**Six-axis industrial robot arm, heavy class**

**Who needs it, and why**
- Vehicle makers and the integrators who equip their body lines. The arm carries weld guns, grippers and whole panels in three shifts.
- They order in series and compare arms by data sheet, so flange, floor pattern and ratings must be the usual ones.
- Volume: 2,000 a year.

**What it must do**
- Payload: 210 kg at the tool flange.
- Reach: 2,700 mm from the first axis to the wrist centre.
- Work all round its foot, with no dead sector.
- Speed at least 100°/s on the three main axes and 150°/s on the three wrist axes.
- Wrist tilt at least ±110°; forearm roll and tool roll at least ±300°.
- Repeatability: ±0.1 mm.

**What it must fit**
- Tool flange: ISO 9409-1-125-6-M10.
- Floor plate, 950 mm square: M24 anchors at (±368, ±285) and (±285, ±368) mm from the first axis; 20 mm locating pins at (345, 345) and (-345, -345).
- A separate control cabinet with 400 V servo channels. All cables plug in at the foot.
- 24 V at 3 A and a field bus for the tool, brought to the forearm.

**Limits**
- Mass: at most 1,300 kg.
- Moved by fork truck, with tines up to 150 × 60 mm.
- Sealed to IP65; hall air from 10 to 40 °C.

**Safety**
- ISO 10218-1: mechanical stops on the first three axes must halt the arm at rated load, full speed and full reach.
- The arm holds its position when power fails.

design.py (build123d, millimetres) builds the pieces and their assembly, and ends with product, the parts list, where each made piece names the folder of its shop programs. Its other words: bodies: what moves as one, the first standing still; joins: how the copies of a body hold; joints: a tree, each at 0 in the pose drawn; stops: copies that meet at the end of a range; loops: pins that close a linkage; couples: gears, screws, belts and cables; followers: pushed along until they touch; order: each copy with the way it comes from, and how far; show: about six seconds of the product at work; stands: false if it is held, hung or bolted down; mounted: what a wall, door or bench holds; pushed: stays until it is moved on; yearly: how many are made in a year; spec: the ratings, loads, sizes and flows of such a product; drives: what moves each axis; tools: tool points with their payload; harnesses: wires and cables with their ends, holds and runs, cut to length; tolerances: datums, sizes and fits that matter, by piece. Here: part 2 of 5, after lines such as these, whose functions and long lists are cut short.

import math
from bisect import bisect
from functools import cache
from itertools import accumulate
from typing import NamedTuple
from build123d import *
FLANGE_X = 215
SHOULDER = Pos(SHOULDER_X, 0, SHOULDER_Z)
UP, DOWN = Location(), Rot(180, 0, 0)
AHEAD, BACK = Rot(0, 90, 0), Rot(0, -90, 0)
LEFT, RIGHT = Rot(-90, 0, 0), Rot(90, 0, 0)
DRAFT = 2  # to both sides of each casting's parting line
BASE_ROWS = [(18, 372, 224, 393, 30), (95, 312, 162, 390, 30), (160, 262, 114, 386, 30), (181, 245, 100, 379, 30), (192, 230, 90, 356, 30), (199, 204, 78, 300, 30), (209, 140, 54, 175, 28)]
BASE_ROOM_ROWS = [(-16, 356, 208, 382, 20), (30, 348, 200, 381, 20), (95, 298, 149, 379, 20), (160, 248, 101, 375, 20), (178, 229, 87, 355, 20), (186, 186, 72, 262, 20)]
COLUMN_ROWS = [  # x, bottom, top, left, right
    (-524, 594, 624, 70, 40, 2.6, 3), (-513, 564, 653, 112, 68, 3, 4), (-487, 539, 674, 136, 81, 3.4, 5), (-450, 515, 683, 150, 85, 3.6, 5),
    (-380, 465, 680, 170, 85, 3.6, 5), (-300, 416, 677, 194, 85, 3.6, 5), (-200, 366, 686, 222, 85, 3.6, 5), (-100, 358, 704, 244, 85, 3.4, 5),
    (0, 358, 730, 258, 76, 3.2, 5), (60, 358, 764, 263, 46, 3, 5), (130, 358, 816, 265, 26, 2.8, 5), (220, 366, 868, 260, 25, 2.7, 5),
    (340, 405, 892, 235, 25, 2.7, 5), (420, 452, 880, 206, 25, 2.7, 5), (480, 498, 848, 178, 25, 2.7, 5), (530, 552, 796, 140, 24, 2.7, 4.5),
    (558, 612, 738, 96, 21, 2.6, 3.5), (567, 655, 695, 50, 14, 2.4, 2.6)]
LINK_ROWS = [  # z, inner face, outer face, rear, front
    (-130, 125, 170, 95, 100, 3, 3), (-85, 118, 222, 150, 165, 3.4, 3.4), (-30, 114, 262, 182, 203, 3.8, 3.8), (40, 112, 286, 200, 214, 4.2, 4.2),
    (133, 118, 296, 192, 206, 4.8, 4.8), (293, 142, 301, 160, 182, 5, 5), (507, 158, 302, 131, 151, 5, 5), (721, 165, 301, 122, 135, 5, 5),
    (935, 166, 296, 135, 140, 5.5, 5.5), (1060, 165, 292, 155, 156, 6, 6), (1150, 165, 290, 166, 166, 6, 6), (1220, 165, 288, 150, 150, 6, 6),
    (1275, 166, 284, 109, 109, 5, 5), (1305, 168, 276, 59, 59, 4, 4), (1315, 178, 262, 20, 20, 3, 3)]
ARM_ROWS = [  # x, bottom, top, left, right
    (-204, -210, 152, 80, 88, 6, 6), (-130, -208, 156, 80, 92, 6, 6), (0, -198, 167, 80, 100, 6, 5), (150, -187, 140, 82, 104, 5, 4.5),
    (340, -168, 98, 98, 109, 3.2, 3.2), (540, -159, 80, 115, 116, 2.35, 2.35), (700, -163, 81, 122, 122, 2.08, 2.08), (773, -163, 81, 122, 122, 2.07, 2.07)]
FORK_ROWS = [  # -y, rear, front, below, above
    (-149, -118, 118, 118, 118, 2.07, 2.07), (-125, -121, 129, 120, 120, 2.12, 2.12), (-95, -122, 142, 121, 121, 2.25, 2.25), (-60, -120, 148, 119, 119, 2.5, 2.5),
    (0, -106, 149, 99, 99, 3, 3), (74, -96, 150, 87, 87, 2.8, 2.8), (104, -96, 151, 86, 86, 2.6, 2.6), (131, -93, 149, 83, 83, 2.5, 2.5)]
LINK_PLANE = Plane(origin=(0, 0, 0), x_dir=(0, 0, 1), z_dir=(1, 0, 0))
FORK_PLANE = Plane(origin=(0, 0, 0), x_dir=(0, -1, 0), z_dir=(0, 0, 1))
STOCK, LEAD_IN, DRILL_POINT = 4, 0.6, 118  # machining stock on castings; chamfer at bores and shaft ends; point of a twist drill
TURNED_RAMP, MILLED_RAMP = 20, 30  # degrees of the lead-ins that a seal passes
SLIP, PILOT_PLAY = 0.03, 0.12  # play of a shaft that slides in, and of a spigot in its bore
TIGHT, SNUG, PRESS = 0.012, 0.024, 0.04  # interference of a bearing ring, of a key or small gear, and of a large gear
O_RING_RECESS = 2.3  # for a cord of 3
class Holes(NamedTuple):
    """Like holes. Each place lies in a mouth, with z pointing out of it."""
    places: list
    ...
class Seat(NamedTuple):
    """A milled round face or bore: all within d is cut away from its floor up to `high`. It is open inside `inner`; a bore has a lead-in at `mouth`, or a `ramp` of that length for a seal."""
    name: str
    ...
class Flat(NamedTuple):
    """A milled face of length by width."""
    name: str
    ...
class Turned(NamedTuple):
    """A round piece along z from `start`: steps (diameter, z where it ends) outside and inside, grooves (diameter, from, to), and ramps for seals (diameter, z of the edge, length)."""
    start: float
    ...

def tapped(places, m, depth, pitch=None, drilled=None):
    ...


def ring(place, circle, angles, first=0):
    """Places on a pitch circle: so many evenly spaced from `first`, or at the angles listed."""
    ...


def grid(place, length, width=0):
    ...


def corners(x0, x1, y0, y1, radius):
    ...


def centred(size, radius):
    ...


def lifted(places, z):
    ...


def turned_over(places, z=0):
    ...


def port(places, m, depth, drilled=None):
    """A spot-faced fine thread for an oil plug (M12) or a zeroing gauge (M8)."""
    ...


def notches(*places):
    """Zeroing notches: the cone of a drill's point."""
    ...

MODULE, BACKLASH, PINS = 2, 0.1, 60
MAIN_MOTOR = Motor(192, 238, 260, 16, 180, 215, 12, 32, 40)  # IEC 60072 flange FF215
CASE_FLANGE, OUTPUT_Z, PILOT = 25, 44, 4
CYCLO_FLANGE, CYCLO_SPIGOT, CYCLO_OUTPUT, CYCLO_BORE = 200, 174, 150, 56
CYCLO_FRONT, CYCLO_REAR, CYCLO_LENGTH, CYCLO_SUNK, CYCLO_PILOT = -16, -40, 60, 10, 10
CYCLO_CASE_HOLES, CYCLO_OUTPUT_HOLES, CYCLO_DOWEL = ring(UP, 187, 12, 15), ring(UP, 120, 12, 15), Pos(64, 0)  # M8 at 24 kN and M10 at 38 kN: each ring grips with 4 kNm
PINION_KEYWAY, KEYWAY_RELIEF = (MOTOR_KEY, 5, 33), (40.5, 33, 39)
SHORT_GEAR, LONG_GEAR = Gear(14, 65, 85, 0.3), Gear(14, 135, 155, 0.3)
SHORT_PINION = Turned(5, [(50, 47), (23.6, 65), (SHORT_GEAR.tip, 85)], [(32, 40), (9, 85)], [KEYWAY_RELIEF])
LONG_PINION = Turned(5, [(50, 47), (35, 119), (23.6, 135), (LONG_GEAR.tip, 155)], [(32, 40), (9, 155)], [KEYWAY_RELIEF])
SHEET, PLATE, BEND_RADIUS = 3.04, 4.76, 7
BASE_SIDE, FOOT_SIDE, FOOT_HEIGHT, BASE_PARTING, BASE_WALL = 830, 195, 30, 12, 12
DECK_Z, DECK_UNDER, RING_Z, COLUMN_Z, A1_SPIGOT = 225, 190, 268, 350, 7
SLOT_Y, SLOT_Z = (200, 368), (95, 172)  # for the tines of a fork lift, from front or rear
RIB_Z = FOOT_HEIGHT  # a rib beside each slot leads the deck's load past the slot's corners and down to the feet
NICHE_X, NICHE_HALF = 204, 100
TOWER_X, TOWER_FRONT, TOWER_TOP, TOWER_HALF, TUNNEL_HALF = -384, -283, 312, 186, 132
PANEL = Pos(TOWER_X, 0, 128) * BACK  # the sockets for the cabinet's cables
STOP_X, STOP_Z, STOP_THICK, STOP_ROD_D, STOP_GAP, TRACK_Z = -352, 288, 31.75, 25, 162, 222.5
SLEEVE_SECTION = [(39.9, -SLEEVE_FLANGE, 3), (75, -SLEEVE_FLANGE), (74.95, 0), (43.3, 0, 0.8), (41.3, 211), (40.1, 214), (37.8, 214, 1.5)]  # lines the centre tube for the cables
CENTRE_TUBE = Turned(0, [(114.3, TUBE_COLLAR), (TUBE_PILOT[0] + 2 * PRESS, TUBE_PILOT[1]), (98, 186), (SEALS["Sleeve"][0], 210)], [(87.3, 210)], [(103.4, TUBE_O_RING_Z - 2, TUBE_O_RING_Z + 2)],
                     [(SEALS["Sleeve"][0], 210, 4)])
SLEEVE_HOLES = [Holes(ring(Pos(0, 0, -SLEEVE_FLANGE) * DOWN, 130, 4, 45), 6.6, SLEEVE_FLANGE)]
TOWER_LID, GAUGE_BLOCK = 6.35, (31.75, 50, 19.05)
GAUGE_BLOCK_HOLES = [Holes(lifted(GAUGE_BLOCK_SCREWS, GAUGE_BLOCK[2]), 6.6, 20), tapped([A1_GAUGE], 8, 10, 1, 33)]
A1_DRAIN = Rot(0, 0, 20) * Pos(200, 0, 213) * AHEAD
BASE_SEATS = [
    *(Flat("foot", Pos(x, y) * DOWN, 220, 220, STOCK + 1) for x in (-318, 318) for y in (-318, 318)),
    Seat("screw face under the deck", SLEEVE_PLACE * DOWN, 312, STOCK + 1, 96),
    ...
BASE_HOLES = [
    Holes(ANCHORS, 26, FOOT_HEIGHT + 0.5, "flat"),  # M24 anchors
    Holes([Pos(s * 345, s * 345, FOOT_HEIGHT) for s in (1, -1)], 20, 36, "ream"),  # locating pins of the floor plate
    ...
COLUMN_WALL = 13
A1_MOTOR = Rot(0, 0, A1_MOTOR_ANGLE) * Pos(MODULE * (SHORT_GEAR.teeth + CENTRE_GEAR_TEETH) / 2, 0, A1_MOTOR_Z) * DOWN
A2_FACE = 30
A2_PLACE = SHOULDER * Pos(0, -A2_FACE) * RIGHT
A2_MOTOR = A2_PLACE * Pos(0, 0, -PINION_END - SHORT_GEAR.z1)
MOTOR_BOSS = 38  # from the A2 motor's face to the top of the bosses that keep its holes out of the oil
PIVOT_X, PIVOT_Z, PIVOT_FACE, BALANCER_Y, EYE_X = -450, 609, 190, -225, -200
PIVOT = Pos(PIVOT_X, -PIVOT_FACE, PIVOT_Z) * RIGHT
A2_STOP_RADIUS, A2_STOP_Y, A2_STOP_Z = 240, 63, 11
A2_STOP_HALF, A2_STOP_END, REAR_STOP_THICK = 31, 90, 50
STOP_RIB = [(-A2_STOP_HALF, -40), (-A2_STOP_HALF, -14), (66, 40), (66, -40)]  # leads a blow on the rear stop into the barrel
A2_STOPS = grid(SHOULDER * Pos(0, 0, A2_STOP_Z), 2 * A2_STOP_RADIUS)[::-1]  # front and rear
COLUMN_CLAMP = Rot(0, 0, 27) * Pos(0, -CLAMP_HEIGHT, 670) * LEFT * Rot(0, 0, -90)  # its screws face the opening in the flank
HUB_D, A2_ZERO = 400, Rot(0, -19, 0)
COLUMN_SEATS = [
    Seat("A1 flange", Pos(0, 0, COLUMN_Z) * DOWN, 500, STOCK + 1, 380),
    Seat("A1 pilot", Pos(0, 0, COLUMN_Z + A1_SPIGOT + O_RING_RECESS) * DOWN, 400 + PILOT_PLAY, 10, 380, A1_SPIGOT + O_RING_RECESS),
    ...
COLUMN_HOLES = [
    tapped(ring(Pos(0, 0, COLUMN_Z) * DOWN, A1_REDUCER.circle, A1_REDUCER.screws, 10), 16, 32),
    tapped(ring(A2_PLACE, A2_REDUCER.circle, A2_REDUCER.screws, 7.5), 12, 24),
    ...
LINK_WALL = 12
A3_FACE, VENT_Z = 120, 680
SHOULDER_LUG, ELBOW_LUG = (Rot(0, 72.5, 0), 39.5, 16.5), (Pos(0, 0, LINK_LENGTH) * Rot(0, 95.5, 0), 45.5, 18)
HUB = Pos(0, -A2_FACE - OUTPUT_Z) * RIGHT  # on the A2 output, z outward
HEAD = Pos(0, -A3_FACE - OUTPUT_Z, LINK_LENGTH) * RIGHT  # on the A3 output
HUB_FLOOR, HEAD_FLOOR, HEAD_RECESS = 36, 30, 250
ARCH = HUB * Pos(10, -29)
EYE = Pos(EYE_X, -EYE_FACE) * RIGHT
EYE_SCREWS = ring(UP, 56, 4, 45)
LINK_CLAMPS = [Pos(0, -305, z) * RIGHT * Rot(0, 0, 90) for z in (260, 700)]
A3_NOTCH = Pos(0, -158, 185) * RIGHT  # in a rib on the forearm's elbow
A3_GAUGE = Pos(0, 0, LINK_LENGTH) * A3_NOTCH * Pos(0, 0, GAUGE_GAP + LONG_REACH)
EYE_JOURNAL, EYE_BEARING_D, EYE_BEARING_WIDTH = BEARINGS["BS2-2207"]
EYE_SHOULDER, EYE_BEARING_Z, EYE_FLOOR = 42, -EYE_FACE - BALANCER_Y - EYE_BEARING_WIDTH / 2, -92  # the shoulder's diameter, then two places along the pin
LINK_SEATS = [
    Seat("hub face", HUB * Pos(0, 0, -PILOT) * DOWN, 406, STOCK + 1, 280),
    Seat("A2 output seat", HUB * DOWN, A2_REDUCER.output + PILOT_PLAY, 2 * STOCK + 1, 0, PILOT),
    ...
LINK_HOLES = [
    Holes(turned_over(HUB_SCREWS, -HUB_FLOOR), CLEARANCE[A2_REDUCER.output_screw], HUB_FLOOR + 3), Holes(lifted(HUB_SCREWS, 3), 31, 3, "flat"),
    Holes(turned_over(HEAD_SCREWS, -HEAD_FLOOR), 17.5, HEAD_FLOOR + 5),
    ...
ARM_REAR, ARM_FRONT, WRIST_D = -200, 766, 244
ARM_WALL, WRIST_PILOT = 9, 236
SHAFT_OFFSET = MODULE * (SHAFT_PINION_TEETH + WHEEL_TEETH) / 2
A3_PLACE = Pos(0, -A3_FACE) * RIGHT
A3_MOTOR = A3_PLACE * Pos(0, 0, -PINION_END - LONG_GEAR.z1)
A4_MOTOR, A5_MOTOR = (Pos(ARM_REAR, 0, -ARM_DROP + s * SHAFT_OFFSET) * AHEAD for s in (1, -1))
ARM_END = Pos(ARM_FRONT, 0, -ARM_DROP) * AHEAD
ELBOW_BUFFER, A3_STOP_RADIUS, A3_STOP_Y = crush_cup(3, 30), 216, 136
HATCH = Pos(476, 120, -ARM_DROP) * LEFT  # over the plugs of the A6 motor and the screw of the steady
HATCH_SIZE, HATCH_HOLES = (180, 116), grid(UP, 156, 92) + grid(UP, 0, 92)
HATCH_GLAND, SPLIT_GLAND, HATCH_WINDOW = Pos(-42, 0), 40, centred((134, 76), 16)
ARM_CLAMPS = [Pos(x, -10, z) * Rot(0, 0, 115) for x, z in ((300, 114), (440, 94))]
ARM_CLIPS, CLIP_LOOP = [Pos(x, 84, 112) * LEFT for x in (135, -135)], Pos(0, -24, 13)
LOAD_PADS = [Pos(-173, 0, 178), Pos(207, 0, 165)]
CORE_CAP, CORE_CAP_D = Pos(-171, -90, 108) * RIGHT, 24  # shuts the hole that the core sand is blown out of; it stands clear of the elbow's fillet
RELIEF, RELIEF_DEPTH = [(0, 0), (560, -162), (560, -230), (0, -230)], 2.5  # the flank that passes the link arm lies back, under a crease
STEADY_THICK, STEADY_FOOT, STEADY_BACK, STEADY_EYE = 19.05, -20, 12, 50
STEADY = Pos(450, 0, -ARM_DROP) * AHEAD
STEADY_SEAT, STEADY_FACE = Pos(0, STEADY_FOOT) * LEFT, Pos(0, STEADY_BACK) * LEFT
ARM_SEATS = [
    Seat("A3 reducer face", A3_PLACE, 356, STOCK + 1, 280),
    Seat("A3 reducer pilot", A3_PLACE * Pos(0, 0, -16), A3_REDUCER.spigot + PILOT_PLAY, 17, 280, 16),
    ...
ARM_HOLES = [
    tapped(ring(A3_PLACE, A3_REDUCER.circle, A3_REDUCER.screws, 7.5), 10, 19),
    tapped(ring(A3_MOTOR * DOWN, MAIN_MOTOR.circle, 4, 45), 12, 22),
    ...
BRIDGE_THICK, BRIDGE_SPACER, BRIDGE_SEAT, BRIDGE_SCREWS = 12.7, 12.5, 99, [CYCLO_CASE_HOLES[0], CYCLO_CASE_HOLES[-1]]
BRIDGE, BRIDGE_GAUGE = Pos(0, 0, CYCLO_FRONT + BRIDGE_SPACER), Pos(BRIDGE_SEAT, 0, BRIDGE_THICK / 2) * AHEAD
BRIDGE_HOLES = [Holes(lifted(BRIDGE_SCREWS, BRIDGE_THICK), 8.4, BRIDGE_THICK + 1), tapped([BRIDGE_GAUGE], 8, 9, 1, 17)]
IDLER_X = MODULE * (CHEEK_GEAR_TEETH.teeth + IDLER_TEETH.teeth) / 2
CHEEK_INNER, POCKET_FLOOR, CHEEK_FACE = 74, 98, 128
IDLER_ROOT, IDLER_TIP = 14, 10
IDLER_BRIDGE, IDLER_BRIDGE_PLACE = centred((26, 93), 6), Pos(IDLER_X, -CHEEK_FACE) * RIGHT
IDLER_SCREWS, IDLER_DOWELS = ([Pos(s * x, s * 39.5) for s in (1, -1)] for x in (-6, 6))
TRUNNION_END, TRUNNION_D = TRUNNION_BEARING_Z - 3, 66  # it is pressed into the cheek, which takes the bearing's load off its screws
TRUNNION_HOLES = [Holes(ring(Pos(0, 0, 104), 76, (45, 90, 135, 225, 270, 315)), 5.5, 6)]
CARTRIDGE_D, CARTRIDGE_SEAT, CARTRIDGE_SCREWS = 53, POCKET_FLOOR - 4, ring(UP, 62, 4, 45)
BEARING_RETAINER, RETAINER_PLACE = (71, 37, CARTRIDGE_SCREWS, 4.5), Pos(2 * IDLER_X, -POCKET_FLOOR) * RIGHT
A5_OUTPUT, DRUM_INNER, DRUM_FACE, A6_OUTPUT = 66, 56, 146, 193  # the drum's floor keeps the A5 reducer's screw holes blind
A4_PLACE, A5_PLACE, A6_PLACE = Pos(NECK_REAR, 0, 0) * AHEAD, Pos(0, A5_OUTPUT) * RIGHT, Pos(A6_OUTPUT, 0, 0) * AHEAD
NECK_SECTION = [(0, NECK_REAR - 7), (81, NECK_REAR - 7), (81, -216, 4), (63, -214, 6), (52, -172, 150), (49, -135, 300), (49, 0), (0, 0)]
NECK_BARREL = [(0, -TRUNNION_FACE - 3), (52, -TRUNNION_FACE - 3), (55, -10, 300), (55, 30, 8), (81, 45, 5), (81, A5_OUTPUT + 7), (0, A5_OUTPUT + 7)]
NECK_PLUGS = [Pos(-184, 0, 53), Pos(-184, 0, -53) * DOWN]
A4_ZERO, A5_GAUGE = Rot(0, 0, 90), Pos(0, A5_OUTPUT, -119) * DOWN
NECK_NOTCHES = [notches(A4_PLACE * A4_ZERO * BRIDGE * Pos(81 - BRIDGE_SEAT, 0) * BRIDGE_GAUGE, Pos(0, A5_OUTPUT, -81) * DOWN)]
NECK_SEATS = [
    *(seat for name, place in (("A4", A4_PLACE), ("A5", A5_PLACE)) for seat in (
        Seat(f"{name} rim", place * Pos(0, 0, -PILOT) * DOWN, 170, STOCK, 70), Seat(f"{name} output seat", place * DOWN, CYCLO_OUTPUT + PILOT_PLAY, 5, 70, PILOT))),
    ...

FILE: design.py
NECK_HOLES = [
    *(tapped([place * p * DOWN for p in CYCLO_OUTPUT_HOLES], 10, 17.5, drilled=20) for place in (A4_PLACE, A5_PLACE)),
    Holes([A4_PLACE * CYCLO_DOWEL * DOWN], 6, 10, "ream"),
    Holes([A5_PLACE * CYCLO_DOWEL * DOWN], 6 + SLIP, 10, "ream"),  # the A5 reducer brings its dowel with it, as the fork passes over this face
    *port(NECK_PLUGS, 12, 16, 20),
]
CHEEK, DRUM = Pos(0, -CHEEK_FACE) * RIGHT, Pos(0, DRUM_FACE) * LEFT
OVAL_SCREWS = [Pos(x, s * y) for x, y in ((-68, 36), (0, 68), (74, 62), (128, 36)) for s in (1, -1)]
DRUM_SCREWS = ring(UP, 220, 8, 22.5)
OVAL_X, OVAL_BOSS = 28, 24  # a boss inside the cover walls each counterbore off from the oil
OVAL_WINDOW = [(x, s * y, r) for s in (1, -1) for x, y, r in ((132, 18, 26), (100, 48, 40), (-46, 48, 44))[::s]]
OVAL_GASKET = [(OVAL_X + s * x, s * y, r) for s in (1, -1) for x, y, r in ((120, -30, 70), (120, 30, 70), (69, 80.5, 96), (-69, 80.5, 96))], OVAL_WINDOW, OVAL_SCREWS, 6.4
DRUM_GASKET = 236, 203, DRUM_SCREWS, 6.4
# One plug fills and one drains each room of the fork
DRUM_PLUGS, CHEEK_PLUGS = ([Pos(x, y, z), Pos(x, y, -z) * DOWN] for x, y, z in ((0, 128, 118), (26, -113, 84)))
# The neck meets the end of a round trough in each slope of the nose, 2 degrees beyond the range of A5; 7 mm of wall lie between the trough and the A6 reducer's bores
GAP_APEX, GAP_SLOPE, GAP_HUB_D, TROUGH_D = 50, 53, 124, 104
NOSE_PLUGS = [Pos(GAP_APEX, 46) * side * Rot(0, -GAP_SLOPE, 0) * Pos(75, 0) for side in (UP, DOWN)]  # flush with the slopes
FORK_SEATS = [
    Seat("drum face", DRUM, 256, STOCK, 190),
    Seat("drum room", A5_PLACE * Pos(0, 0, CYCLO_FRONT) * DOWN, 206, 65, 160),
    Seat("A5 reducer pilot", Pos(0, DRUM_INNER + 4) * LEFT, CYCLO_SPIGOT + PILOT_PLAY, 24, 160, 23),
    Flat("cheek face", CHEEK * Pos(OVAL_X, 0), 260, 184, STOCK),
    *(Seat("gear pocket", Pos(x, -POCKET_FLOOR) * RIGHT, d, 31, inner) for x, d, inner in ((0, 92, 56), (IDLER_X, 62, 0), (2 * IDLER_X, 72, 0))),
    Seat("cartridge flange seat", Pos(2 * IDLER_X, -CARTRIDGE_SEAT) * RIGHT, 70.5, 5, 44),
    Seat("trunnion bore", Pos(0, -CHEEK_INNER + 1) * RIGHT, TRUNNION_D, 26, 56, 25),
    Seat("cartridge bore", Pos(2 * IDLER_X, -38) * RIGHT, CARTRIDGE_D, CARTRIDGE_SEAT - 37, CARTRIDGE_D - 3, CARTRIDGE_SEAT - 38),
    Seat("nose face", A6_PLACE * Pos(0, 0, CYCLO_REAR), 216, STOCK, 160),
    Seat("A6 reducer pilot", A6_PLACE * Pos(0, 0, CYCLO_REAR - CYCLO_PILOT - 1), CYCLO_SPIGOT + PILOT_PLAY, CYCLO_PILOT + 2, 130, CYCLO_PILOT + 1),
    Seat("A6 carrier room", A6_PLACE * Pos(0, 0, -CYCLO_LENGTH - 1), CYCLO_OUTPUT + 3, 11, 130),
]
FORK_HOLES = [
    Holes([Pos(IDLER_X, -POCKET_FLOOR) * RIGHT], IDLER_ROOT, 16.5, "ream"),
    tapped([IDLER_BRIDGE_PLACE * p for p in IDLER_SCREWS], 5, 13), Holes([IDLER_BRIDGE_PLACE * p for p in IDLER_DOWELS], 6, 11, "ream"),
    tapped([A5_PLACE * p * Pos(0, 0, CYCLO_FRONT) * DOWN for p in CYCLO_CASE_HOLES], 8, 18, drilled=20),
    tapped([A6_PLACE * p * Pos(0, 0, CYCLO_REAR) for p in CYCLO_CASE_HOLES], 8, 18, drilled=20),
    tapped([RIGHT * p * Pos(0, 0, -6) for p in TRUNNION_HOLES[0].places], 5, 12), tapped(lifted([RETAINER_PLACE * p for p in CARTRIDGE_SCREWS], CARTRIDGE_SEAT - POCKET_FLOOR), 4, 11),
    tapped([CHEEK * p for p in OVAL_SCREWS], 6, 13), tapped([DRUM * p for p in DRUM_SCREWS], 6, 13),
    *port(DRUM_PLUGS, 12, 14, 20), tapped(NOSE_PLUGS, 12, 12, 1.5, 39), *port(CHEEK_PLUGS, 12, 14, 52), *port([A5_GAUGE], 8, 8, 34),
]
COVER_LAND = 6  # metal under the heads of the cover screws
OVAL_HOLES, DRUM_HOLES = ([Holes(lifted(places, 24), 12, 24 - COVER_LAND, "flat"), Holes(lifted(places, COVER_LAND), 6.6, COVER_LAND + 0.5, "flat")] for places in (OVAL_SCREWS, DRUM_SCREWS))
OVAL_SEATS, DRUM_SEATS = [Flat("joint face", Pos(OVAL_X, 0) * DOWN, 260, 184, 3)], [Seat("joint face", DOWN, 250, 3, 180)]
# The face for tools: ISO 9409-1-125-6-M10.
FLANGE = Turned(A6_OUTPUT - PILOT, [(160, FLANGE_X)], [(CYCLO_OUTPUT + PILOT_PLAY, A6_OUTPUT), (0, FLANGE_X - 8), (80, FLANGE_X)])
FLANGE_HOLES = [
    tapped(ring(Pos(0, 0, FLANGE_X), 125, 6, 30), 10, 14, drilled=17.5), Holes([Pos(-62.5, 0, FLANGE_X)], 10, 12, "ream"),
    tapped(turned_over(CYCLO_OUTPUT_HOLES, A6_OUTPUT), 10, 13, drilled=16), Holes(turned_over([CYCLO_DOWEL], A6_OUTPUT), 6, 10, "ream"),
]
FLANGE_NOTCH = [notches(Pos(FLANGE.outside[0][0] / 2 - BRIDGE_SEAT, 0, A6_OUTPUT) * BRIDGE * BRIDGE_GAUGE)]

# ---------------------------------------------------------------- counterbalance; z runs from the rear pivot toward the rod eye
# Oil on the rod side stands at 175 bar with the link arm upright, and at 224 bar with it leaning furthest. It pulls with 30 to 38 kN,
# which takes up to 7.3 kNm off A2 and leaves its drive 5.3 kNm at most, loaded or empty. It is hung uncharged, and filled in place.
# A quick full stroke at 45 C gives 267 bar; the rupture disc opens at 320 bar, and cylinder and accumulators are rated for 330.
# The stroke lasts until the rear buffer of A2 is crushed flat, which sets the barrel's length
BARREL_D, BARREL_BORE, BARREL_THREAD, BARREL_END, ROD_D, STROKE, PISTON_LENGTH = 76.2, 60, 75, 357, 38.1, 264, 27
GUIDE_WIDTH, GUIDE_WALL = 9.7, 1.5  # guide rings of PTFE tape
CYLINDER_EYE = Turned(-28, [(139.7, 28)], [(72, -20), (80 - PRESS, 28)])
EYE_FLAT, CAP_FACE = 67, 68  # the shim between them is chosen so that the accumulators stand upright with all three threads tight
CYLINDER_EYE_SEATS = [Flat("flat for the cap", Pos(EYE_FLAT, 0, 0) * AHEAD, 80, 72, 5)]
CYLINDER_EYE_HOLES = [tapped([Pos(EYE_FLAT, 0, 0) * AHEAD], 24, 35, 2, 40)]
CAP = Turned(42, [(24, CAP_FACE), (88.9, 102)], [(0, 80), (BARREL_THREAD, 102)], [(21, CAP_FACE - 4, EYE_FLAT), (76, 80, 84)])
BREATHER = Pos(44.45, 0, 74) * AHEAD
CAP_HOLES = [tapped([BREATHER], 5, 8, drilled=21), Holes([Pos(26, 0, 80)], 3, 6)]
HEAD_THREAD = (BARREL_END - 22, BARREL_END - 4)
BARREL = Turned(80, [(BARREL_THREAD, 104), (BARREL_D, BARREL_END - 24), (BARREL_THREAD, BARREL_END)], [(BARREL_BORE, BARREL_END)], [(72.6, 100, 104), (72.6, BARREL_END - 24, BARREL_END - 20)],
                [(BARREL_BORE, 80, 4.5)])  # the piston goes in from the rear, over a ramp that its seal never reaches in use
PORT_Z, HEAD_FLAT, HEAD_END = BARREL_END + 11, 46, BARREL_END + 66
ROD_GUIDES_Z, ROD_SEAL_Z, WIPER_Z = (BARREL_END + 19, BARREL_END + 44), BARREL_END + 32, HEAD_END - 8
CYLINDER_HEAD = Turned(BARREL_END - 66, [(92, BARREL_END - 40), (107.95, BARREL_END + 38), (62, HEAD_END)],
                       [(76.6, HEAD_THREAD[0]), (BARREL_THREAD, BARREL_END), (69, BARREL_END + O_RING_RECESS), (63, BARREL.start + PISTON_LENGTH + STROKE), (ROD_D + 0.5, HEAD_END)],
                       [(76, HEAD_THREAD[1], BARREL_END), (46, ROD_SEAL_Z, ROD_SEAL_Z + 8), (46, WIPER_Z, WIPER_Z + 5), *((ROD_D + 2 * GUIDE_WALL, z, z + GUIDE_WIDTH) for z in ROD_GUIDES_Z)])
PORT_PLACES = [Rot(0, 0, a) * Pos(HEAD_FLAT, 0, PORT_Z) * AHEAD for a in (180, 0)]
CYLINDER_HEAD_SEATS = [Flat("port flat", place, 54, 90, 11) for place in PORT_PLACES]
CYLINDER_HEAD_HOLES = [h for place in PORT_PLACES for h in (Holes([place], 10, 20), tapped(grid(place, 0, 42), 8, 12.5, drilled=16))]
PORT_BLOCK, ACCUMULATOR_Z = (50.8, 63.5, 80), 62
PORT_BLOCK_SEATS = [Flat("relief", Pos(-PORT_BLOCK[0] / 2, 0, PORT_BLOCK[2] - 5), 30, 90, 6, 6)]  # clears the column when the cylinder swings down
ACCUMULATOR_PORT, GAUGE_PORT = Pos(25.4, 0, ACCUMULATOR_Z) * AHEAD, Pos(-15.5, -PORT_BLOCK[1] / 2, ACCUMULATOR_Z) * RIGHT
PORT_BLOCK_HOLES = [
    Holes([DOWN], 10, ACCUMULATOR_Z + 4), Holes([DOWN], 19, 1.9, "flat"), Holes(grid(DOWN, 0, 42), 9, 62), Holes(grid(Pos(0, 0, PORT_BLOCK[2]), 0, 42), 14, PORT_BLOCK[2] - 60, "flat"),
    tapped([ACCUMULATOR_PORT], 20, 17, 1.5, 24), Holes([ACCUMULATOR_PORT], 10, 42), tapped([GAUGE_PORT], 12, 14, 1.5, 39),
]
# Piston and rod count from the rod eye
ROD_FRONT, ROD_REAR = -88, -494
ROD_END = -150  # the lathe takes no longer rod, so the collar of the stud, which never reaches the wiper, makes up the length
PISTON_SEAL_Z, PISTON_GUIDE_Z = ROD_REAR - 23, ROD_REAR - 12
PISTON = Turned(ROD_REAR - PISTON_LENGTH, [(BARREL_BORE - 0.5, ROD_REAR), (24, ROD_REAR + 30)], [],
                [(BARREL_BORE - 8, PISTON_SEAL_Z, PISTON_SEAL_Z + 8), (BARREL_BORE - 2 * GUIDE_WALL, PISTON_GUIDE_Z, PISTON_GUIDE_Z + GUIDE_WIDTH), (21, ROD_REAR, ROD_REAR + 5)])
ROD = Turned(ROD_REAR, [(ROD_D, ROD_END)], ramps=[(ROD_D, ROD_END, 6)])
ROD_STUD = Turned(ROD_END - 30, [(24, ROD_END), (ROD_D, ROD_FRONT), (24, ROD_FRONT + 30)], [], [(21, ROD_END - 5, ROD_END), (21, ROD_FRONT, ROD_FRONT + 5)])
ROD_HOLES = [tapped([Pos(0, 0, ROD_END), Pos(0, 0, ROD_REAR) * DOWN], 24, 34, 2)]
# The rod eye has z along its pin; its bearing (89 kN) is clamped between the pin's shoulder and a spacer.
ROD_EYE_D, ROD_EYE_THICK, ROD_EYE_FOOT = 90, 38.1, Pos(ROD_FRONT, 0) * BACK
ROD_EYE_SEATS = [Seat("ring face", Pos(0, 0, 13.5), 104, 7, 60), Seat("bearing seat", Pos(0, 0, -EYE_BEARING_WIDTH / 2), EYE_BEARING_D - PRESS, 28, 60, 27.5), Flat("foot", ROD_EYE_FOOT, 56, 62, 4)]
ROD_EYE_HOLES = [tapped([ROD_EYE_FOOT], 24, 33, 2, 37)]
REAR_PIN = Turned(-70, [(50.05, 0), (60.325, 15), (50 + TIGHT, 54.8)])
REAR_PIN_HOLES = [tapped([Pos(0, 0, 54.8)], 12, 33)]
RETAINER = Turned(0, [(60.325, 6)], [(13.5, 6)])
EYE_PIN_GAP, EYE_PIN_HEAD = 0.3, 6  # the head stands clear of the link arm, so that its screws always clamp the bearing
EYE_PIN = Turned(-114, [(EYE_JOURNAL - SLIP, EYE_BEARING_Z + EYE_BEARING_WIDTH), (EYE_SHOULDER - SLIP, EYE_PIN_GAP), (69.85, EYE_PIN_GAP + EYE_PIN_HEAD)])
EYE_SPACER = Turned(EYE_FLOOR, [(EYE_SHOULDER - PILOT_PLAY, EYE_BEARING_Z)], [(EYE_JOURNAL + 0.3, EYE_BEARING_Z)])
EYE_PIN_HOLES = [Holes(lifted(EYE_SCREWS, EYE_PIN_GAP + EYE_PIN_HEAD), 6.6, EYE_PIN_HEAD)]

# ---------------------------------------------------------------- resolver converter box, under the column's shelf
SHELF_THICK = 6.35
SHELF_OUTLINE = corners(-122, 24, -224, 105, 12)
SHELF_CLAMPS = [Pos(-72, y, SHELF_THICK) * Rot(0, 0, 180) for y in (84, 8)]
BOX_PLACE = Pos(-50, -140, SHELF_THICK)
BOX_SIZE, BOX_WALL = (140, 166, 52), 5
BOARD_PLACE, BOARD_SIZE, BOARD_HOLES = Pos(-14, 0, 12), (74, 146, 1.6), grid(Pos(-8, 0), 48, 136)
BOX_FEET, BOX_POSTS, BOARD_POSTS = grid(Pos(40, 0), 0, 120), grid(UP, 124, 150), [Pos(-14, 0) * p for p in BOARD_HOLES]
ENTRY_PITCH = 19
BOX_GASKET = centred(BOX_SIZE, 10), centred([side - 2 * BOX_WALL for side in BOX_SIZE], 34), BOX_POSTS, 4.5
ENTRIES = [Pos(BOX_SIZE[0] / 2, ENTRY_PITCH * (k - 3), BOX_SIZE[2]) * Rot(0, DRAFT, 0) * Pos(0, 0, -35) * AHEAD for k in range(7)]
BOX_HOLES = [
    Holes(lifted(BOX_FEET, BOX_WALL), 6.6, BOX_WALL + 1), tapped(lifted(BOX_POSTS, BOX_SIZE[2]), 4, 11),
    tapped(lifted(BOARD_POSTS, 12), 3, 6.5, drilled=8.5), tapped(ENTRIES, 12, 9, 1.5, 11.5),
]


# ================================================================ shapes that many pieces use
def section(x, y0, y1, below, above, n_below, n_above, draft=DRAFT):
    """A rounded outline across X, widest at z = 0, with draft to both sides. Fullness 2 is an ellipse, 6 nearly square."""
    y, half, edges = (y0 + y1) / 2, (y1 - y0) / 2, []
    for high, power in ((above, n_above), (-below, n_below)):
        lean = min(math.tan(math.radians(draft)) * abs(high), 0.6 * half)
        turns = [k * math.pi / 400 for k in range(401)]
        rise = [abs(math.sin(t)) ** (2 / power) if 0 < k < 400 else 0 for k, t in enumerate(turns)]
        fine = [Vector(x, y + (half - lean * r) * math.copysign(abs(math.cos(t)) ** (2 / power), math.cos(t)), high * r) for t, r in zip(turns, rise)]
        run = [0, *accumulate((b - a).length for a, b in zip(fine, fine[1:]))]
        spots = [(bisect(run, s := run[-1] * k / 16) - 1, s) for k in range(1, 16)]
        points = [fine[0], *(fine[i] + (fine[i + 1] - fine[i]) * ((s - run[i]) / (run[i + 1] - run[i])) for i, s in spots), fine[-1]]
        ways = [Vector(0, -lean, way * high).normalized() * (run[-1] / 16) for way in (1, -1)]
        edges.append(Edge.make_spline(points, ways, parameters=list(range(17)), scale=False))
    return Wire(edges)

def even(rows, count):
    """Rows at even steps, on curves that pass through the given ones and never overshoot them."""
    steps = [math.hypot(b[0] - a[0], max(abs(v - u) for u, v in zip(a[1:5], b[1:5]))) for a, b in zip(rows, rows[1:])]
    rates = [[(v - u) / h for u, v in zip(a, b)] for a, b, h in zip(rows, rows[1:], steps)]
    slopes = [rates[0], *([2 * p * q / (p + q) if p * q > 0 else 0 for p, q in zip(a, b)] for a, b in zip(rates, rates[1:])), rates[-1]]
    out = []
    for i in range(count):
        s, k = i * sum(steps) / (count - 1), 0
        while k < len(steps) - 1 and s > steps[k]:
            s, k = s - steps[k], k + 1
        t, h = s / steps[k], steps[k]
        out.append([(1 + 2 * t) * (1 - t) ** 2 * a + t * (1 - t) ** 2 * h * p + t * t * (3 - 2 * t) * b + t * t * (t - 1) * h * q
                    for a, b, p, q in zip(rows[k], rows[k + 1], slopes[k], slopes[k + 1])])
    return out


def lofted(rows, plane, count=36):
    """A smooth body through rows, along the plane's x."""
    rows = even(rows, count)
    near = [(rows[max(k - 1, 0)], rows[min(k + 1, count - 1)]) for k in range(count)]
    steep = [min(math.hypot(1, max(abs(b[1] - a[1]), abs(b[2] - a[2])) / (b[0] - a[0])), 4) for a, b in near]
    return Solid.make_loft([plane * section(*r, DRAFT * s) for r, s in zip(rows, steep)])


def inset(rows, wall):
    """The rows of the room that a wall leaves."""
    return [(x, y0 + wall, y1 - wall, below - wall, above - wall, *n) for x, y0, y1, below, above, *n in rows]


def rod(place, d, z0, z1, d1=None):
    """A cylinder, or a cone to d1, along the z axis of a place."""
    plane = Plane(place * Pos(0, 0, z0))
    return Solid.make_cone(d / 2, d1 / 2, z1 - z0, plane) if d1 else Solid.make_cylinder(d / 2, z1 - z0, plane)


def block(x0, x1, y0, y1, z0, z1, place=UP):
    return Solid.make_box(x1 - x0, y1 - y0, z1 - z0, Plane(place * Pos(x0, y0, z0)))


def outline(points, plane=Plane.XY):
    """A sketch through corners (x, y), or (x, y, fillet radius)."""
    with BuildSketch(plane, mode=Mode.PRIVATE) as drawn:
        with BuildLine():
            Polyline([p[:2] for p in points], close=True)
        make_face()
        for x, y, radius in (p for p in points if len(p) == 3):
            fillet(drawn.vertices().sort_by_distance((x, y, 0))[0], radius)
    return drawn.sketch.face()


def spun(points, place=UP):
    """A body of revolution about the z axis of a place, from corners (radius, z)."""
    return Solid.revolve(outline(points, Plane.XZ), 360, Axis.Z).moved(place)


def prism(points, place, z0, z1):
    """An outline in the x-y plane of a place, drawn out from z0 to z1."""
    return Solid.extrude(outline(points, Plane.XY.offset(z0)), (0, 0, z1 - z0)).moved(place)


def pad(x0, x1, y0, y1, z0, z1, radius, place=UP):
    """A rounded block that is widest at z = 0, or at its end nearest to that, and has draft away from there."""
    levels = sorted({z0, z1, min(max(0, z0), z1)})
    leans = [(abs(z) - min(map(abs, levels))) * math.tan(math.radians(DRAFT)) for z in levels]
    wires = [outline(corners(x0 + s, x1 - s, y0 + s, y1 - s, radius), Plane.XY.offset(z)).outer_wire() for z, s in zip(levels, leans)]
    return Solid.make_loft(wires, ruled=True).moved(place)


def wedge(radius, place, half, taper):
    """The room between the flanks of a stop lug: they lie `half` to each side of the place's x axis at that radius, and open outward."""
    return prism([(radius + x, s * (half + x * math.tan(math.radians(taper)))) for s in (-1, 1) for x in (-70, 50)[::s]], place * RIGHT, 0, 200)


def polar(radius, angle):
    return radius * math.cos(math.radians(angle)), radius * math.sin(math.radians(angle))


def base_shell(rows):
    """The body of the base: a ridge with flat flanks, whose front and rear slope and are swept back in an arc."""
    wires = []
    for z, middle, flank, half, radius in even(rows, 18):
        with BuildSketch(Plane.XY.offset(z), mode=Mode.PRIVATE) as plan:
            with BuildLine():
                for s in (1, -1):
                    ThreePointArc((s * flank, -s * half), (s * middle, 0), (s * flank, s * half))
                    Line((s * flank, s * half), (-s * flank, s * half))
            make_face()
            fillet(plan.vertices(), radius)
        wires.append(plan.sketch.face().outer_wire())
    return Solid.make_loft(wires)


def stepped(start, steps, inside=False, ramps=()):
    """The corners (radius, z) of a row of turned steps, with a lead-in on every outer edge."""
    sign, points = -1 if inside else 1, []
    radii, ramps = [d / 2 for d, _ in steps], {(d / 2, z): length for d, z, length in ramps}
    for k, (z0, z1) in enumerate(zip([start, *(z for _, z in steps)], (z for _, z in steps))):
        r = radii[k]
        rises = [sign * (r - radii[j]) if 0 <= j < len(steps) else r for j in (k - 1, k + 1)]
        before, after = (0 if inside and r < 6 else rise if rise < 0.8 else min(LEAD_IN, rise - 0.8) for rise in rises)
        for z, chamfer_size, rise, way in zip((z0, z1), (before, after), rises, (1, -1)):
            length, angle = (ramps[r, z], TURNED_RAMP) if (r, z) in ramps else (chamfer_size, 45)
            points += [(r - sign * min(rise, length * math.tan(math.radians(angle))), z), (r, z + way * length)][::way] if length > 0.25 else [(r, z)]
    return [p for p, q in zip(points, [(-1, 0), *points]) if math.dist(p, q) > 1e-6]


def half_section(piece):
    """The sketch that a turned piece is revolved from."""
    bore = piece.bore or [(0, piece.outside[-1][1])]
    face = outline(stepped(piece.start, piece.outside, False, piece.ramps) + stepped(piece.start, bore, True, piece.ramps)[::-1], Plane.XZ)
    for d, z0, z1 in piece.grooves:
        edge = 0 if is_inner(piece, d, z0, z1) else 200
        face -= outline([(d / 2, z0), (d / 2, z1), (edge, z1), (edge, z0)], Plane.XZ)
    return face


def is_inner(piece, d, z0, z1):
    """Whether a groove lies in the bore."""
    outer, inner = (next((step for step, z in steps if z > (z0 + z1) / 2), 0) for steps in (piece.outside, piece.bore))
    return d - inner < outer - d


def pilot_drill(holes):
    if holes.kind != "ream":
        return holes.d
    return round(holes.d - 0.3, 1) if holes.d < 13 else math.ceil(2 * holes.d - 1) / 2


def cuts(features, pointed=False):
    """What the cutters take away for seats, flats and holes; pointed holes end in the cone of their drill."""
    solids = []
    for f in features:
        if isinstance(f, Flat):
            solids.append(prism(corners(-f.length / 2, f.length / 2, -f.width / 2, f.width / 2, f.radius), f.place, 0, f.high))
        elif isinstance(f, Seat):
            r, (length, angle) = f.d / 2, f.lead_in
            wall = [(r, f.mouth - length), (r + (length + 0.2) * math.tan(math.radians(angle)), f.mouth + 0.2), (r, f.mouth + 0.2)] if f.mouth else []
            solids.append(spun([(0, 0), (r, 0), *wall, (r, f.high), (0, f.high)], f.place))
        else:
            thread = [(f.d / 2, -f.thread_depth), (f.thread / 2, -f.thread_depth)] if f.thread else []
            floor = [(0, -f.depth - 1), (pilot_drill(f) / 2, -f.depth - 1), (pilot_drill(f) / 2, -f.depth)] if f.kind == "ream" else [(0, -f.depth)]
            if f.kind == "notch" or pointed and f.kind in ("drill", "tap"):
                floor = [(0, -f.depth - f.d / 2 / math.tan(math.radians(DRILL_POINT / 2)))]
            drill = spun([*floor, (f.d / 2, -f.depth), *thread, ((f.thread or f.d) / 2, 0.5), (0, 0.5)])
            solids += [drill.moved(place) for place in f.places]
    return solids


def machine(seats=(), holes=(), pointed=False):
    """Cuts seats and holes into the part that is being built."""
    for features in filter(None, (seats, holes)):
        add(cuts(features, pointed), mode=Mode.SUBTRACT, clean=False)


def gear_outline(gear):
    """Involute teeth of 20 degrees, one of them on +x."""
    r, angle = MODULE * gear.teeth / 2, math.radians(20)
    base, root, tip = r * math.cos(angle), gear.tip / 2 - 2.25 * MODULE, gear.tip / 2
    thick = MODULE * (math.pi / 2 + 2 * gear.shift * math.tan(angle)) - BACKLASH

    def flank(radius, side, turn):
        pressure = math.acos(min(1, base / radius))
        return polar(radius, turn + side * math.degrees(thick / 2 / r + math.tan(angle) - angle - math.tan(pressure) + pressure))

    low, edges = max(base, root), []
    for k in range(gear.teeth):
        turn = 360 * k / gear.teeth
        for side in (-1, 1):
            edges.append(Edge.make_three_point_arc(*(flank(radius, side, turn) for radius in (low, 0.6 * low + 0.4 * tip, tip))))
            if low > root:
                edges.append(Edge.make_line(flank(root, side, turn), flank(low, side, turn)))
        edges += [Edge.make_line(flank(tip, -1, turn), flank(tip, 1, turn)), Edge.make_line(flank(root, 1, turn), flank(root, -1, turn + 360 / gear.teeth))]
    return Pos(0, 0, gear.z0) * Face(Wire(edges))


def toothed(gear):
    return Solid.extrude(gear_outline(gear), (0, 0, gear.z1 - gear.z0))


def tooth_gaps(gear):
    return rod(UP, gear.tip + 2, gear.z0, gear.z1) - toothed(gear)


def key_seat(key):
    """The round-ended pocket of a key in its shaft."""
    with BuildSketch(mode=Mode.PRIVATE) as slot:
        SlotOverall(key.size[2], key.size[0] - SNUG)
    return Solid.extrude(slot.sketch.face(), (0, 0, key.size[1])).moved(key.place)


def keyway(key, z0, z1):
    return block(0, key.reach, -key.size[0] / 2, key.size[0] / 2, z0, z1)


def fused(first, *others):
    for other in others:
        first = Part(first.fuse(other).solids())
    return first


def blended(first, *bosses):
    """A body with each (boss, radius) joined on, and a fillet round the foot of the boss."""
    for boss, radius in bosses:
        whole, skins = fused(first, boss).solid(), (first.shell(), boss.shell())
        first = whole.fillet(radius, [edge for edge in whole.edges() if all(skin.distance_to(edge @ 0.4) < 0.01 for skin in skins)])
    return first


def less(first, *others):
    return Part(first.cut(*others).solids())


# ================================================================ castings: the body with its stock, and the rooms that cores leave
@cache
def base_body():
    half, inner, parting = BASE_SIDE / 2, BASE_SIDE / 2 - FOOT_SIDE, Pos(0, 0, BASE_PARTING)
    feet = []
    for angle in range(0, 360, 90):
        wires = [outline([(inner + s, inner + s, 30), (half - s, inner + s, 30), (half - s, half - s, 120), (inner + s, half - s, 30)], Plane.XY.offset(z)).outer_wire()
                 for z, s in ((-STOCK, 1), (BASE_PARTING, 0), (FOOT_HEIGHT, 1.5))]
        feet.append(Solid.make_loft(wires, ruled=True).moved(Rot(0, 0, angle)))
    plate = pad(-half + 10, half - 10, -half + 10, half - 10, 0, 13, 120, parting)
    tower = pad(TOWER_X - 10, -170, -TUNNEL_HALF, TUNNEL_HALF, 4, 208, 24, parting)
    crown = pad(TOWER_X - 12, TOWER_FRONT + 8, -TOWER_HALF - 11, TOWER_HALF + 11, 6, TOWER_TOP + STOCK - BASE_PARTING, 16, parting)
    niche = pad(NICHE_X, half, -NICHE_HALF, NICHE_HALF, SLOT_Z[0] - DECK_Z, 0, 16, Pos(0, 0, DECK_Z))
    buttress = Solid.make_loft([outline(corners(x0, x1, -y, y, 5), Plane.XY.offset(z)).outer_wire() for x0, x1, y, z in ((-374, -284, TOWER_HALF + 15, 18), (-329, -293, TOWER_HALF + 7, 306))], ruled=True)
    return fused(less(blended(base_shell(BASE_ROWS), (plate, 10)), niche), *feet, rod(UP, 402, 192, DECK_Z + 2 * STOCK, 398), tower, crown, buttress)


@cache
def base_rooms():
    ribs = [block(-400, 400, SLOT_Y[0] - 2 - BASE_WALL, SLOT_Y[0] - 2, RIB_Z, DECK_Z, Rot(0, 0, a)) for a in (0, 180)]
    hollow = less(base_shell(BASE_ROOM_ROWS), *ribs, block(NICHE_X - BASE_WALL, 400, -NICHE_HALF - BASE_WALL, NICHE_HALF + BASE_WALL, SLOT_Z[0] - BASE_WALL, DECK_Z))
    mouth = fused(rod(UP, 104, 170, 260), prism(corners(-6.5, 5.5, -12, 12, 4), A1_DRAIN, -160, -100))
    slots = [prism(corners(*SLOT_Y, *SLOT_Z, 22), Rot(0, 0, a) * Location(Plane.YZ), -340, 340) for a in (0, 180)]
    tunnel = fused(prism(centred((180, 260), 12), PANEL, 0, 40), prism(corners(-62, 62, -82, 82, 16), PANEL, -30, 10), prism(corners(-100, 78, -113, 113, 16), PANEL, -172, -20))
    cheeks = [(s * y, z, r) for s in (1, -1) for y, z, r in ((TOWER_HALF - 4, 30, 12), (TOWER_HALF - 6, 90, 60), (STOP_GAP, 150, 60), (STOP_GAP, 208, 12))[::s]]
    cellar = prism(cheeks, Location(Plane.YZ), TOWER_X + 16, TOWER_FRONT - 10)
    track = prism(corners(-376, -260, -STOP_GAP, STOP_GAP, 3), UP, TRACK_Z, 340)
    return [hollow, mouth, *slots, tunnel, cellar, track]


def make_base():
    with BuildPart() as base:
        add(less(base_body(), *base_rooms()), clean=False)
        machine(BASE_SEATS, BASE_HOLES)
    return base.part


NOTCH = [(96, 880), (96, 764, 60), (-115, 478, 24), (-372, 596, 40), (-372, 880)]


@cache
def column_body():
    hull = lofted(COLUMN_ROWS, Plane.XZ)
    pedestal = spun([(0, COLUMN_Z - STOCK), (245, COLUMN_Z - STOCK), (245, 405, 24), (150, 450, 200), (0, 462)])
    shoulder = rod(SHOULDER * RIGHT, 408, 0, A2_FACE + STOCK, 402)
    outrigger = rod(PIVOT, 134, -PIVOT_FACE + 10, STOCK, 116)
    front, rear = (place * RIGHT for place in A2_STOPS)
    front_stop = fused(pad(-70, 50, 0, 80, -30, 28, 4, front), pad(-A2_STOP_HALF, 50, 0, 80, -22, A2_STOP_END, 4, front)) & pad(-150, A2_STOP_HALF, -120, 58, -40, 100, 52, front)
    nose = fused(front_stop, pad(209, 241.3, -25, 15, 0, A2_STOP_END, 4, SHOULDER * A2_ZERO * RIGHT))
    rear_stop = pad(-A2_STOP_HALF, A2_STOP_HALF, 0, REAR_STOP_THICK, 0, A2_STOP_END, 4, rear)
    lobe = pad(104, 180, 770, 886, -44, 22, 30, RIGHT)
    shelf = pad(-480, -408, 492 - STOCK, 560, -112, 32, 8, RIGHT)
    top_pad, front_rib = pad(-474, -370, 660, 686, -50, 44, 6, RIGHT), pad(140, 335, 420, 466, 0, 33, 12, RIGHT)
    bosses = [spun([(0, 0), (d / 2, 0), (d / 2 - 3, 90, 5), (0, 90)], Pos(x, 0, z) * RIGHT) for x, z, d in ((-355, 474, 80), (-342, 441, 40))]
    return fused(blended(hull, (pedestal, 24), (outrigger, 20)), shoulder, nose, rear_stop, lobe, shelf, top_pad, front_rib, fused(*bosses))


@cache
def column_notch():
    """The opening in the left flank, over the A1 motor."""
    wires = [outline([(x + dx * s, z + dz * s, *r) for (x, z, *r), (dx, dz) in zip(NOTCH, ((-1, -1), (-1, 0.3), (-0.3, 1.2), (1, 0.7), (1, -1)))], Plane.XZ.offset(-y)).outer_wire()
             for y, s in ((-62, 2), (0, 0), (280, 9))]
    return Solid.make_loft(wires, ruled=True) - prism([(-30, -70), (60, -24), (110, -12), (110, -70)], UP, 400, 900)


@cache
def column_rooms():
    barrel = spun([(0, -100), (183, -100), (183, 90), (169, 112), (174, 300), (0, 300)], SHOULDER * LEFT)
    pocket = less(lofted(inset(COLUMN_ROWS[4:14], COLUMN_WALL), Plane.XZ, 24), rod(UP, 494, 300, 398), barrel,
                  rod(SHOULDER * LEFT, 402, -100, 14), block(205, 500, -100, 300, 690, 900), rod(A1_MOTOR, 250, -STOCK, 40))
    stop_rib = prism(STOP_RIB, A2_STOPS[1], 0, REAR_STOP_THICK)
    opening = less(fused(pocket, column_notch()), prism(corners(-40, 40, -20, 20, 8), COLUMN_CLAMP, -40, 0), stop_rib)
    vault = spun([(86, 360), (195, 360), (195, 408, 12), (148, 428), (86, 436, 10)]) & prism([(-220, -92), (-5, -88), (70, -50), (130, -32), (220, -32), (220, -220), (-220, -220)], UP, 350, 450)
    gear_room = fused(rod(UP, 392, 330, 364), rod(UP, 106, 350, 410), rod(A1_MOTOR, 60, -10, 70), vault)
    bosses = [rod(place, 40, 28, MOTOR_BOSS, 28) for place in ring(A2_MOTOR, MAIN_MOTOR.circle, 4, 45)]
    reducer_room = less(spun([(0, 20), (166, 20), (166, -104, 14), (30, -104), (30, -150), (0, -150)], A2_PLACE), *bosses)
    recess = spun([(0, STOCK), (150, STOCK, 14), (157, 190), (0, 190)], A2_MOTOR * DOWN)
    window = prism(corners(-50, 50, 120, 205, 20), SHOULDER * BACK, 130, 205)
    pivot_room = spun([(0, 20), (21, 20), (21, -70), (40, -76, 6), (44, -370), (0, -370)], PIVOT)
    tunnel = prism(corners(-76, 74, -52, 132, 22), Pos(-270, 0, 448) * BACK, 0, 126)
    tail = prism(corners(528, 590, -55, 100, 16), Pos(-360, 0, 0) * BACK, 0, 85)
    return [opening, gear_room, reducer_room, recess, window, pivot_room, tunnel, tail]


def make_column():
    with BuildPart() as column:
        add(less(column_body(), *column_rooms()), clean=False)
        machine(COLUMN_SEATS, COLUMN_HOLES, pointed=True)
    return column.part


@cache
def link_body():
    beam = lofted(LINK_ROWS, LINK_PLANE, 44)
    hub = spun([(0, -2 * STOCK), (HUB_D / 2, -2 * STOCK), (HUB_D / 2, 62, 90), (150, 128, 40), (0, 128)], HUB)
    head = rod(HEAD, 316, -2 * STOCK, 40)
    eye = spun([(0, STOCK), (56, STOCK, 8), (58, -135, 10), (0, -135)], EYE)
    shoulder_lug = prism([(170, -72), (212, -72, 4), (212, -38, 3), (268, -38, 22), (268, -96, 12), (214, -132, 16), (170, -132)], SHOULDER_LUG[0], -60, 60) & wedge(A2_STOP_RADIUS, *SHOULDER_LUG)
    elbow_lug = spun([(193.5, 110, 2), (246, 110, 3), (246, 175), (193.5, 175)], ELBOW_LUG[0] * RIGHT) & wedge(A3_STOP_RADIUS, *ELBOW_LUG)
    gauge_boss = prism([(-36, -40), (36, -40), (16, 10, 22), (-16, 10, 22)], A3_GAUGE, -29, 0)
    clamp_pads = [pad(p.position.Z - 42, p.position.Z + 42, 285, 305 + STOCK, -22, 22, 4, Location(LINK_PLANE)) for p in LINK_CLAMPS]
    return fused(blended(beam, (hub, 20), (eye, 14)), head, shoulder_lug, elbow_lug, gauge_boss, *clamp_pads)


@cache
def link_rooms():
    rows = inset(LINK_ROWS[3:10], LINK_WALL)
    hollow = lofted([(50, 150, 266, 120, 170, 4, 4), *rows[1:-1], (1030, *rows[-1][1:])], LINK_PLANE, 22)
    arch = spun([(0, HUB_FLOOR + 2), (137, HUB_FLOOR + 2, 10), (141, 250), (0, 250)], ARCH)
    chamber = spun([(0, HUB_FLOOR + 2), (160, HUB_FLOOR + 2, 12), (140, 96, 20), (0, 96)], HUB)
    recess = spun([(0, HEAD_FLOOR + STOCK), (HEAD_RECESS / 2 - 6, HEAD_FLOOR + STOCK, 8), (HEAD_RECESS / 2 + 2, 160), (0, 160)], HEAD)
    throat = prism([(-62, -90), (-44, -150, 16), (44, -150, 16), (62, -90)], HEAD, HEAD_FLOOR + STOCK, 160)
    slot = prism([(-300, 110), (-152, 56, 20), (-146, -30), (-110, -200), (-300, -200)], Pos(0, BALANCER_Y) * RIGHT, -22, 22)
    vent = rod(Pos(0, -200, VENT_Z) * LEFT, 46, 0, 70)
    return [hollow, fused(arch, chamber), fused(recess, throat), fused(slot, rod(EYE, EYE_SHOULDER - 3, EYE_FLOOR, 12), rod(EYE, EYE_JOURNAL - 3, -116, 0)), vent]


def make_link_arm():
    with BuildPart() as link:
        add(less(link_body(), *link_rooms()), clean=False)
        machine(LINK_SEATS, LINK_HOLES)
    return link.part


@cache
def arm_body():
    beam = lofted(ARM_ROWS, Plane.XZ, 24)
    elbow = spun([(0, -30), (150, -30), (177, 0, 10), (173, A3_FACE + STOCK), (0, A3_FACE + STOCK)], RIGHT)
    motor_pad = pad(-101, 101, -101, 101, 40, 84 + STOCK, 26, LEFT)
    hatch = pad(-HATCH_SIZE[0] / 2 - 4, HATCH_SIZE[0] / 2 + 4, -62, 62, 40, HATCH.position.Y + STOCK, 16, HATCH * Pos(0, 0, -HATCH.position.Y))
    notch_rib = prism([(-96, 165), (-108, 191, 10), (A3_NOTCH.position.Y, 191), (A3_NOTCH.position.Y, 179), (-A3_FACE, 179), (-A3_FACE, 165)], Location(Plane.YZ), -11, 11)
    stop = prism([polar(190, 33), (*polar(242, 33), 4), (*polar(246, 12), 100), (*polar(242, -9), 4), polar(190, -9), polar(195, 12)], RIGHT, 30, 161)
    load_pads = [pad(p.position.X - 24, p.position.X + 24, 100, p.position.Z + STOCK, -58, 58, 5, RIGHT) for p in LOAD_PADS]
    clamp_pads = [pad(p.position.X - 27, p.position.X + 27, 50, p.position.Z + STOCK, -30, 50, 4, RIGHT) for p in ARM_CLAMPS]
    clip_bosses = [rod(place, 30, -44, STOCK, 22) for place in ARM_CLIPS]
    relief = less(prism(RELIEF, RIGHT, 24, 130), lofted(inset(ARM_ROWS, RELIEF_DEPTH), Plane.XZ, 24), rod(RIGHT, 388, 0, 140))
    return fused(less(blended(beam, (elbow, 12), (hatch, 10)), relief), rod(CORE_CAP, 39, -20, 0, 37), motor_pad, stop, notch_rib, *load_pads, *clamp_pads, *clip_bosses)


@cache
def arm_rooms():
    rows = inset(ARM_ROWS, ARM_WALL)
    hollow = less(lofted([(ARM_REAR + 24, *rows[0][1:]), *rows[1:-1], (ARM_FRONT - 34, *rows[-1][1:])], Plane.XZ, 20),
                  rod(RIGHT, 320, 22.5, 140, 350), prism(corners(-94, 94, -94, 94, 20), LEFT, 54, 100), prism(centred((38, 22), 4), STEADY * STEADY_SEAT, -100, STOCK))
    reducer_room = spun([(0, 20), (144, 20), (144, -84, 12), (21, -84), (21, -110), (0, -110)], A3_PLACE)
    motor_holes = [rod(A3_MOTOR, 140, -30, 40), *(rod(place, 90, -30, 34) for place in (A4_MOTOR, A5_MOTOR))]
    hatch = prism(HATCH_WINDOW, HATCH, -50, 30)
    return [hollow, reducer_room, *motor_holes, hatch, rod(ARM_END, 200, -45, 40)]


def make_forearm():
    with BuildPart() as arm:
        add(less(arm_body(), *arm_rooms()), clean=False)
        machine(ARM_SEATS, ARM_HOLES, pointed=True)
    return arm.part


@cache
def neck_body():
    return blended(spun(NECK_SECTION, AHEAD), (spun(NECK_BARREL, LEFT), 5))


@cache
def neck_rooms():
    return [spun([(0, -280), (41, -280), (41, -84), (38.5, -80), (38.5, -56), (37, -56), (37, -10), (0, -10)], AHEAD),
            spun([(0, -95), (38, -95), (38, -31), (44, -28), (44, 100), (0, 100)], LEFT)]


def make_wrist_neck():
    with BuildPart() as neck:
        add(less(neck_body(), *neck_rooms()))
        machine(NECK_SEATS, NECK_HOLES + NECK_NOTCHES)
    return neck.part


@cache
def fork_body():
    return fused(lofted(FORK_ROWS, FORK_PLANE, 20), spun([(0, 84), (58, 84), (104, 124, 12), (104, 156), (0, 156)], AHEAD))


@cache
def fork_gap():
    """What the neck sweeps between the cheeks."""
    x, z = polar(172, GAP_SLOPE)
    wedge = prism([(-140, -z), (GAP_APEX + x, -z), (GAP_APEX, 0), (GAP_APEX + x, z), (-140, z)], RIGHT, -DRUM_INNER, CHEEK_INNER)
    hub = spun([(0, -CHEEK_INNER), (GAP_HUB_D / 2, -CHEEK_INNER), (GAP_HUB_D / 2, 14), (84, 30), (84, DRUM_INNER + 4), (0, DRUM_INNER + 4)], LEFT)
    return fused(wedge, hub, *(rod(side * Rot(0, -GAP_SLOPE, 0) * AHEAD, TROUGH_D, 0, 200) for side in (UP, DOWN)))


@cache
def fork_rooms():
    drum = spun([(0, DRUM_INNER), (83, DRUM_INNER), (83, 85), (99, 85, 3), (100, 175), (0, 175)], LEFT)
    nose = fused(spun([(0, 100), (40, 100, 8), (42, 121, 4), (61, 121, 6), (72, 132, 6), (72, 146), (84, 146), (84, 180), (0, 180)], AHEAD),
                 spun([(0, 18), (29, 18, 4), (29, 40), (0, 40)], Pos(2 * IDLER_X, 0) * RIGHT))
    gear_pocket = fused(prism(corners(-20, 132, -19, 19, 18), RIGHT, POCKET_FLOOR + 3, 155), rod(RIGHT, 86, POCKET_FLOOR + 3, 155), rod(RIGHT, 60, 60, 155), rod(Pos(2 * IDLER_X, 0) * RIGHT, CARTRIDGE_D - 3, 20, 155))
    return [fork_gap(), drum, nose, gear_pocket]


def make_wrist_fork():
    with BuildPart() as fork:
        add(less(fork_body(), *fork_rooms()), clean=False)
        machine(FORK_SEATS, FORK_HOLES)
    return fork.part

def oval(levels):
    """A solid on the outline of the right cheek, through (height, how far it stands in)."""
    _, rear, front, half, _, n, _ = FORK_ROWS[-1]
    upright = Plane(origin=(0, 0, 0), x_dir=(0, 0, 1), z_dir=(0, 1, 0))
    return Solid.make_loft([upright * section(z, rear + s, front - s, half - s, half - s, n, n) for z, s in levels], ruled=True)


def oval_cover_body():
    return oval([(-2, 0), (7, 0.6), (11, 2.5), (14, 7), (16, 20), (18, 50)])


def oval_cover_room():
    return less(oval([(-3, 21), (8, 24), (11, 34)]), *(rod(place, OVAL_BOSS - 1, -4, 12, OVAL_BOSS + 3) for place in OVAL_SCREWS))


def make_oval_cover():
    with BuildPart() as cover:
        add(oval_cover_body())
        add(oval_cover_room(), mode=Mode.SUBTRACT)
        machine(OVAL_SEATS, OVAL_HOLES)
    return cover.part


def drum_cover_body():
    return spun([(0, -2), (118.5, -2), (117.5, 16, 9), (60, 27, 250), (0, 27)])


def drum_cover_room():
    return spun([(0, -3), (101, -3), (99, 13.5, 5), (60, 21, 200), (0, 21)])


def make_drum_cover():
    with BuildPart() as cover:
        add(drum_cover_body())
        add(drum_cover_room(), mode=Mode.SUBTRACT)
        machine(DRUM_SEATS, DRUM_HOLES)
    return cover.part


# ================================================================ turned, milled, moulded and sheet pieces
def turned(piece, seats=(), holes=(), gear=None, keys=(), keyways=()):
    """A revolved piece with its teeth, key seats, keyways, milled seats and holes."""
    with BuildPart() as part:
        revolve(half_section(piece), Axis.Z)
        if gear:
            add(tooth_gaps(gear), mode=Mode.SUBTRACT)
        for key in keys:
            add(key_seat(key), mode=Mode.SUBTRACT)
        for key, z0, z1 in keyways:
            add(keyway(key, z0, z1), mode=Mode.SUBTRACT)
        machine(seats, holes)
    return part.part


def plate(points, thick, holes=()):
    """A flat piece with its holes."""
    with BuildPart() as part:
        extrude(outline(points), thick, dir=(0, 0, 1))
        machine(holes=holes)
    return part.part


def pierced(places, d, thick=SHEET):
    return Holes(lifted(places, thick), d, thick + 1)


def angle_bracket(foot, height, width, foot_holes, leg_holes):
    """A sheet bent once: its foot lies on z = 0 and its leg stands on x = 0."""
    with BuildPart() as part:
        side = outline([(foot, 0), (foot, PLATE), (PLATE, PLATE, BEND_RADIUS), (PLATE, height), (0, height), (0, 0, BEND_RADIUS + PLATE)], Plane.XZ)
        extrude(side, width / 2, both=True)
        machine(holes=[pierced(foot_holes, 6.6, PLATE), Holes(leg_holes, 6.6, PLATE + 1)])
    return part.part


def make_short_pinion():
    return turned(SHORT_PINION, gear=SHORT_GEAR, keyways=[PINION_KEYWAY])


def make_long_pinion():
    return turned(LONG_PINION, gear=LONG_GEAR, keyways=[PINION_KEYWAY])


def make_cable_sleeve():
    with BuildPart() as sleeve:
        revolve(outline(SLEEVE_SECTION, Plane.XZ), Axis.Z)
        machine(holes=SLEEVE_HOLES)
    return sleeve.part


def make_centre_tube():
    return turned(CENTRE_TUBE)


def make_gauge_block():
    with BuildPart() as gauge_block:
        Box(*GAUGE_BLOCK, align=(Align.CENTER, Align.CENTER, Align.MIN))
        machine(holes=GAUGE_BLOCK_HOLES)
    return gauge_block.part


def bridge_outline():
    with BuildSketch(mode=Mode.PRIVATE) as drawn:
        add(outline(corners(60, BRIDGE_SEAT, -33, 33, 7)))
        Circle(83, mode=Mode.SUBTRACT)
    return drawn.sketch.face()


def make_gauge_bridge():
    with BuildPart() as bridge:
        extrude(bridge_outline(), BRIDGE_THICK, dir=(0, 0, 1))
        machine(holes=BRIDGE_HOLES)
    return bridge.part


def steady_outline():
    r = STEADY_EYE / 2
    half = [(44, STEADY_FOOT - 2, 20), (66, -r, 20), (SHAFT_OFFSET + r, -r, r - 1), (SHAFT_OFFSET + r, r, r - 1), (68, r, 20), (36, STEADY_BACK, 20)]
    return outline(half + [(-x, y, radius) for x, y, radius in half[::-1]])
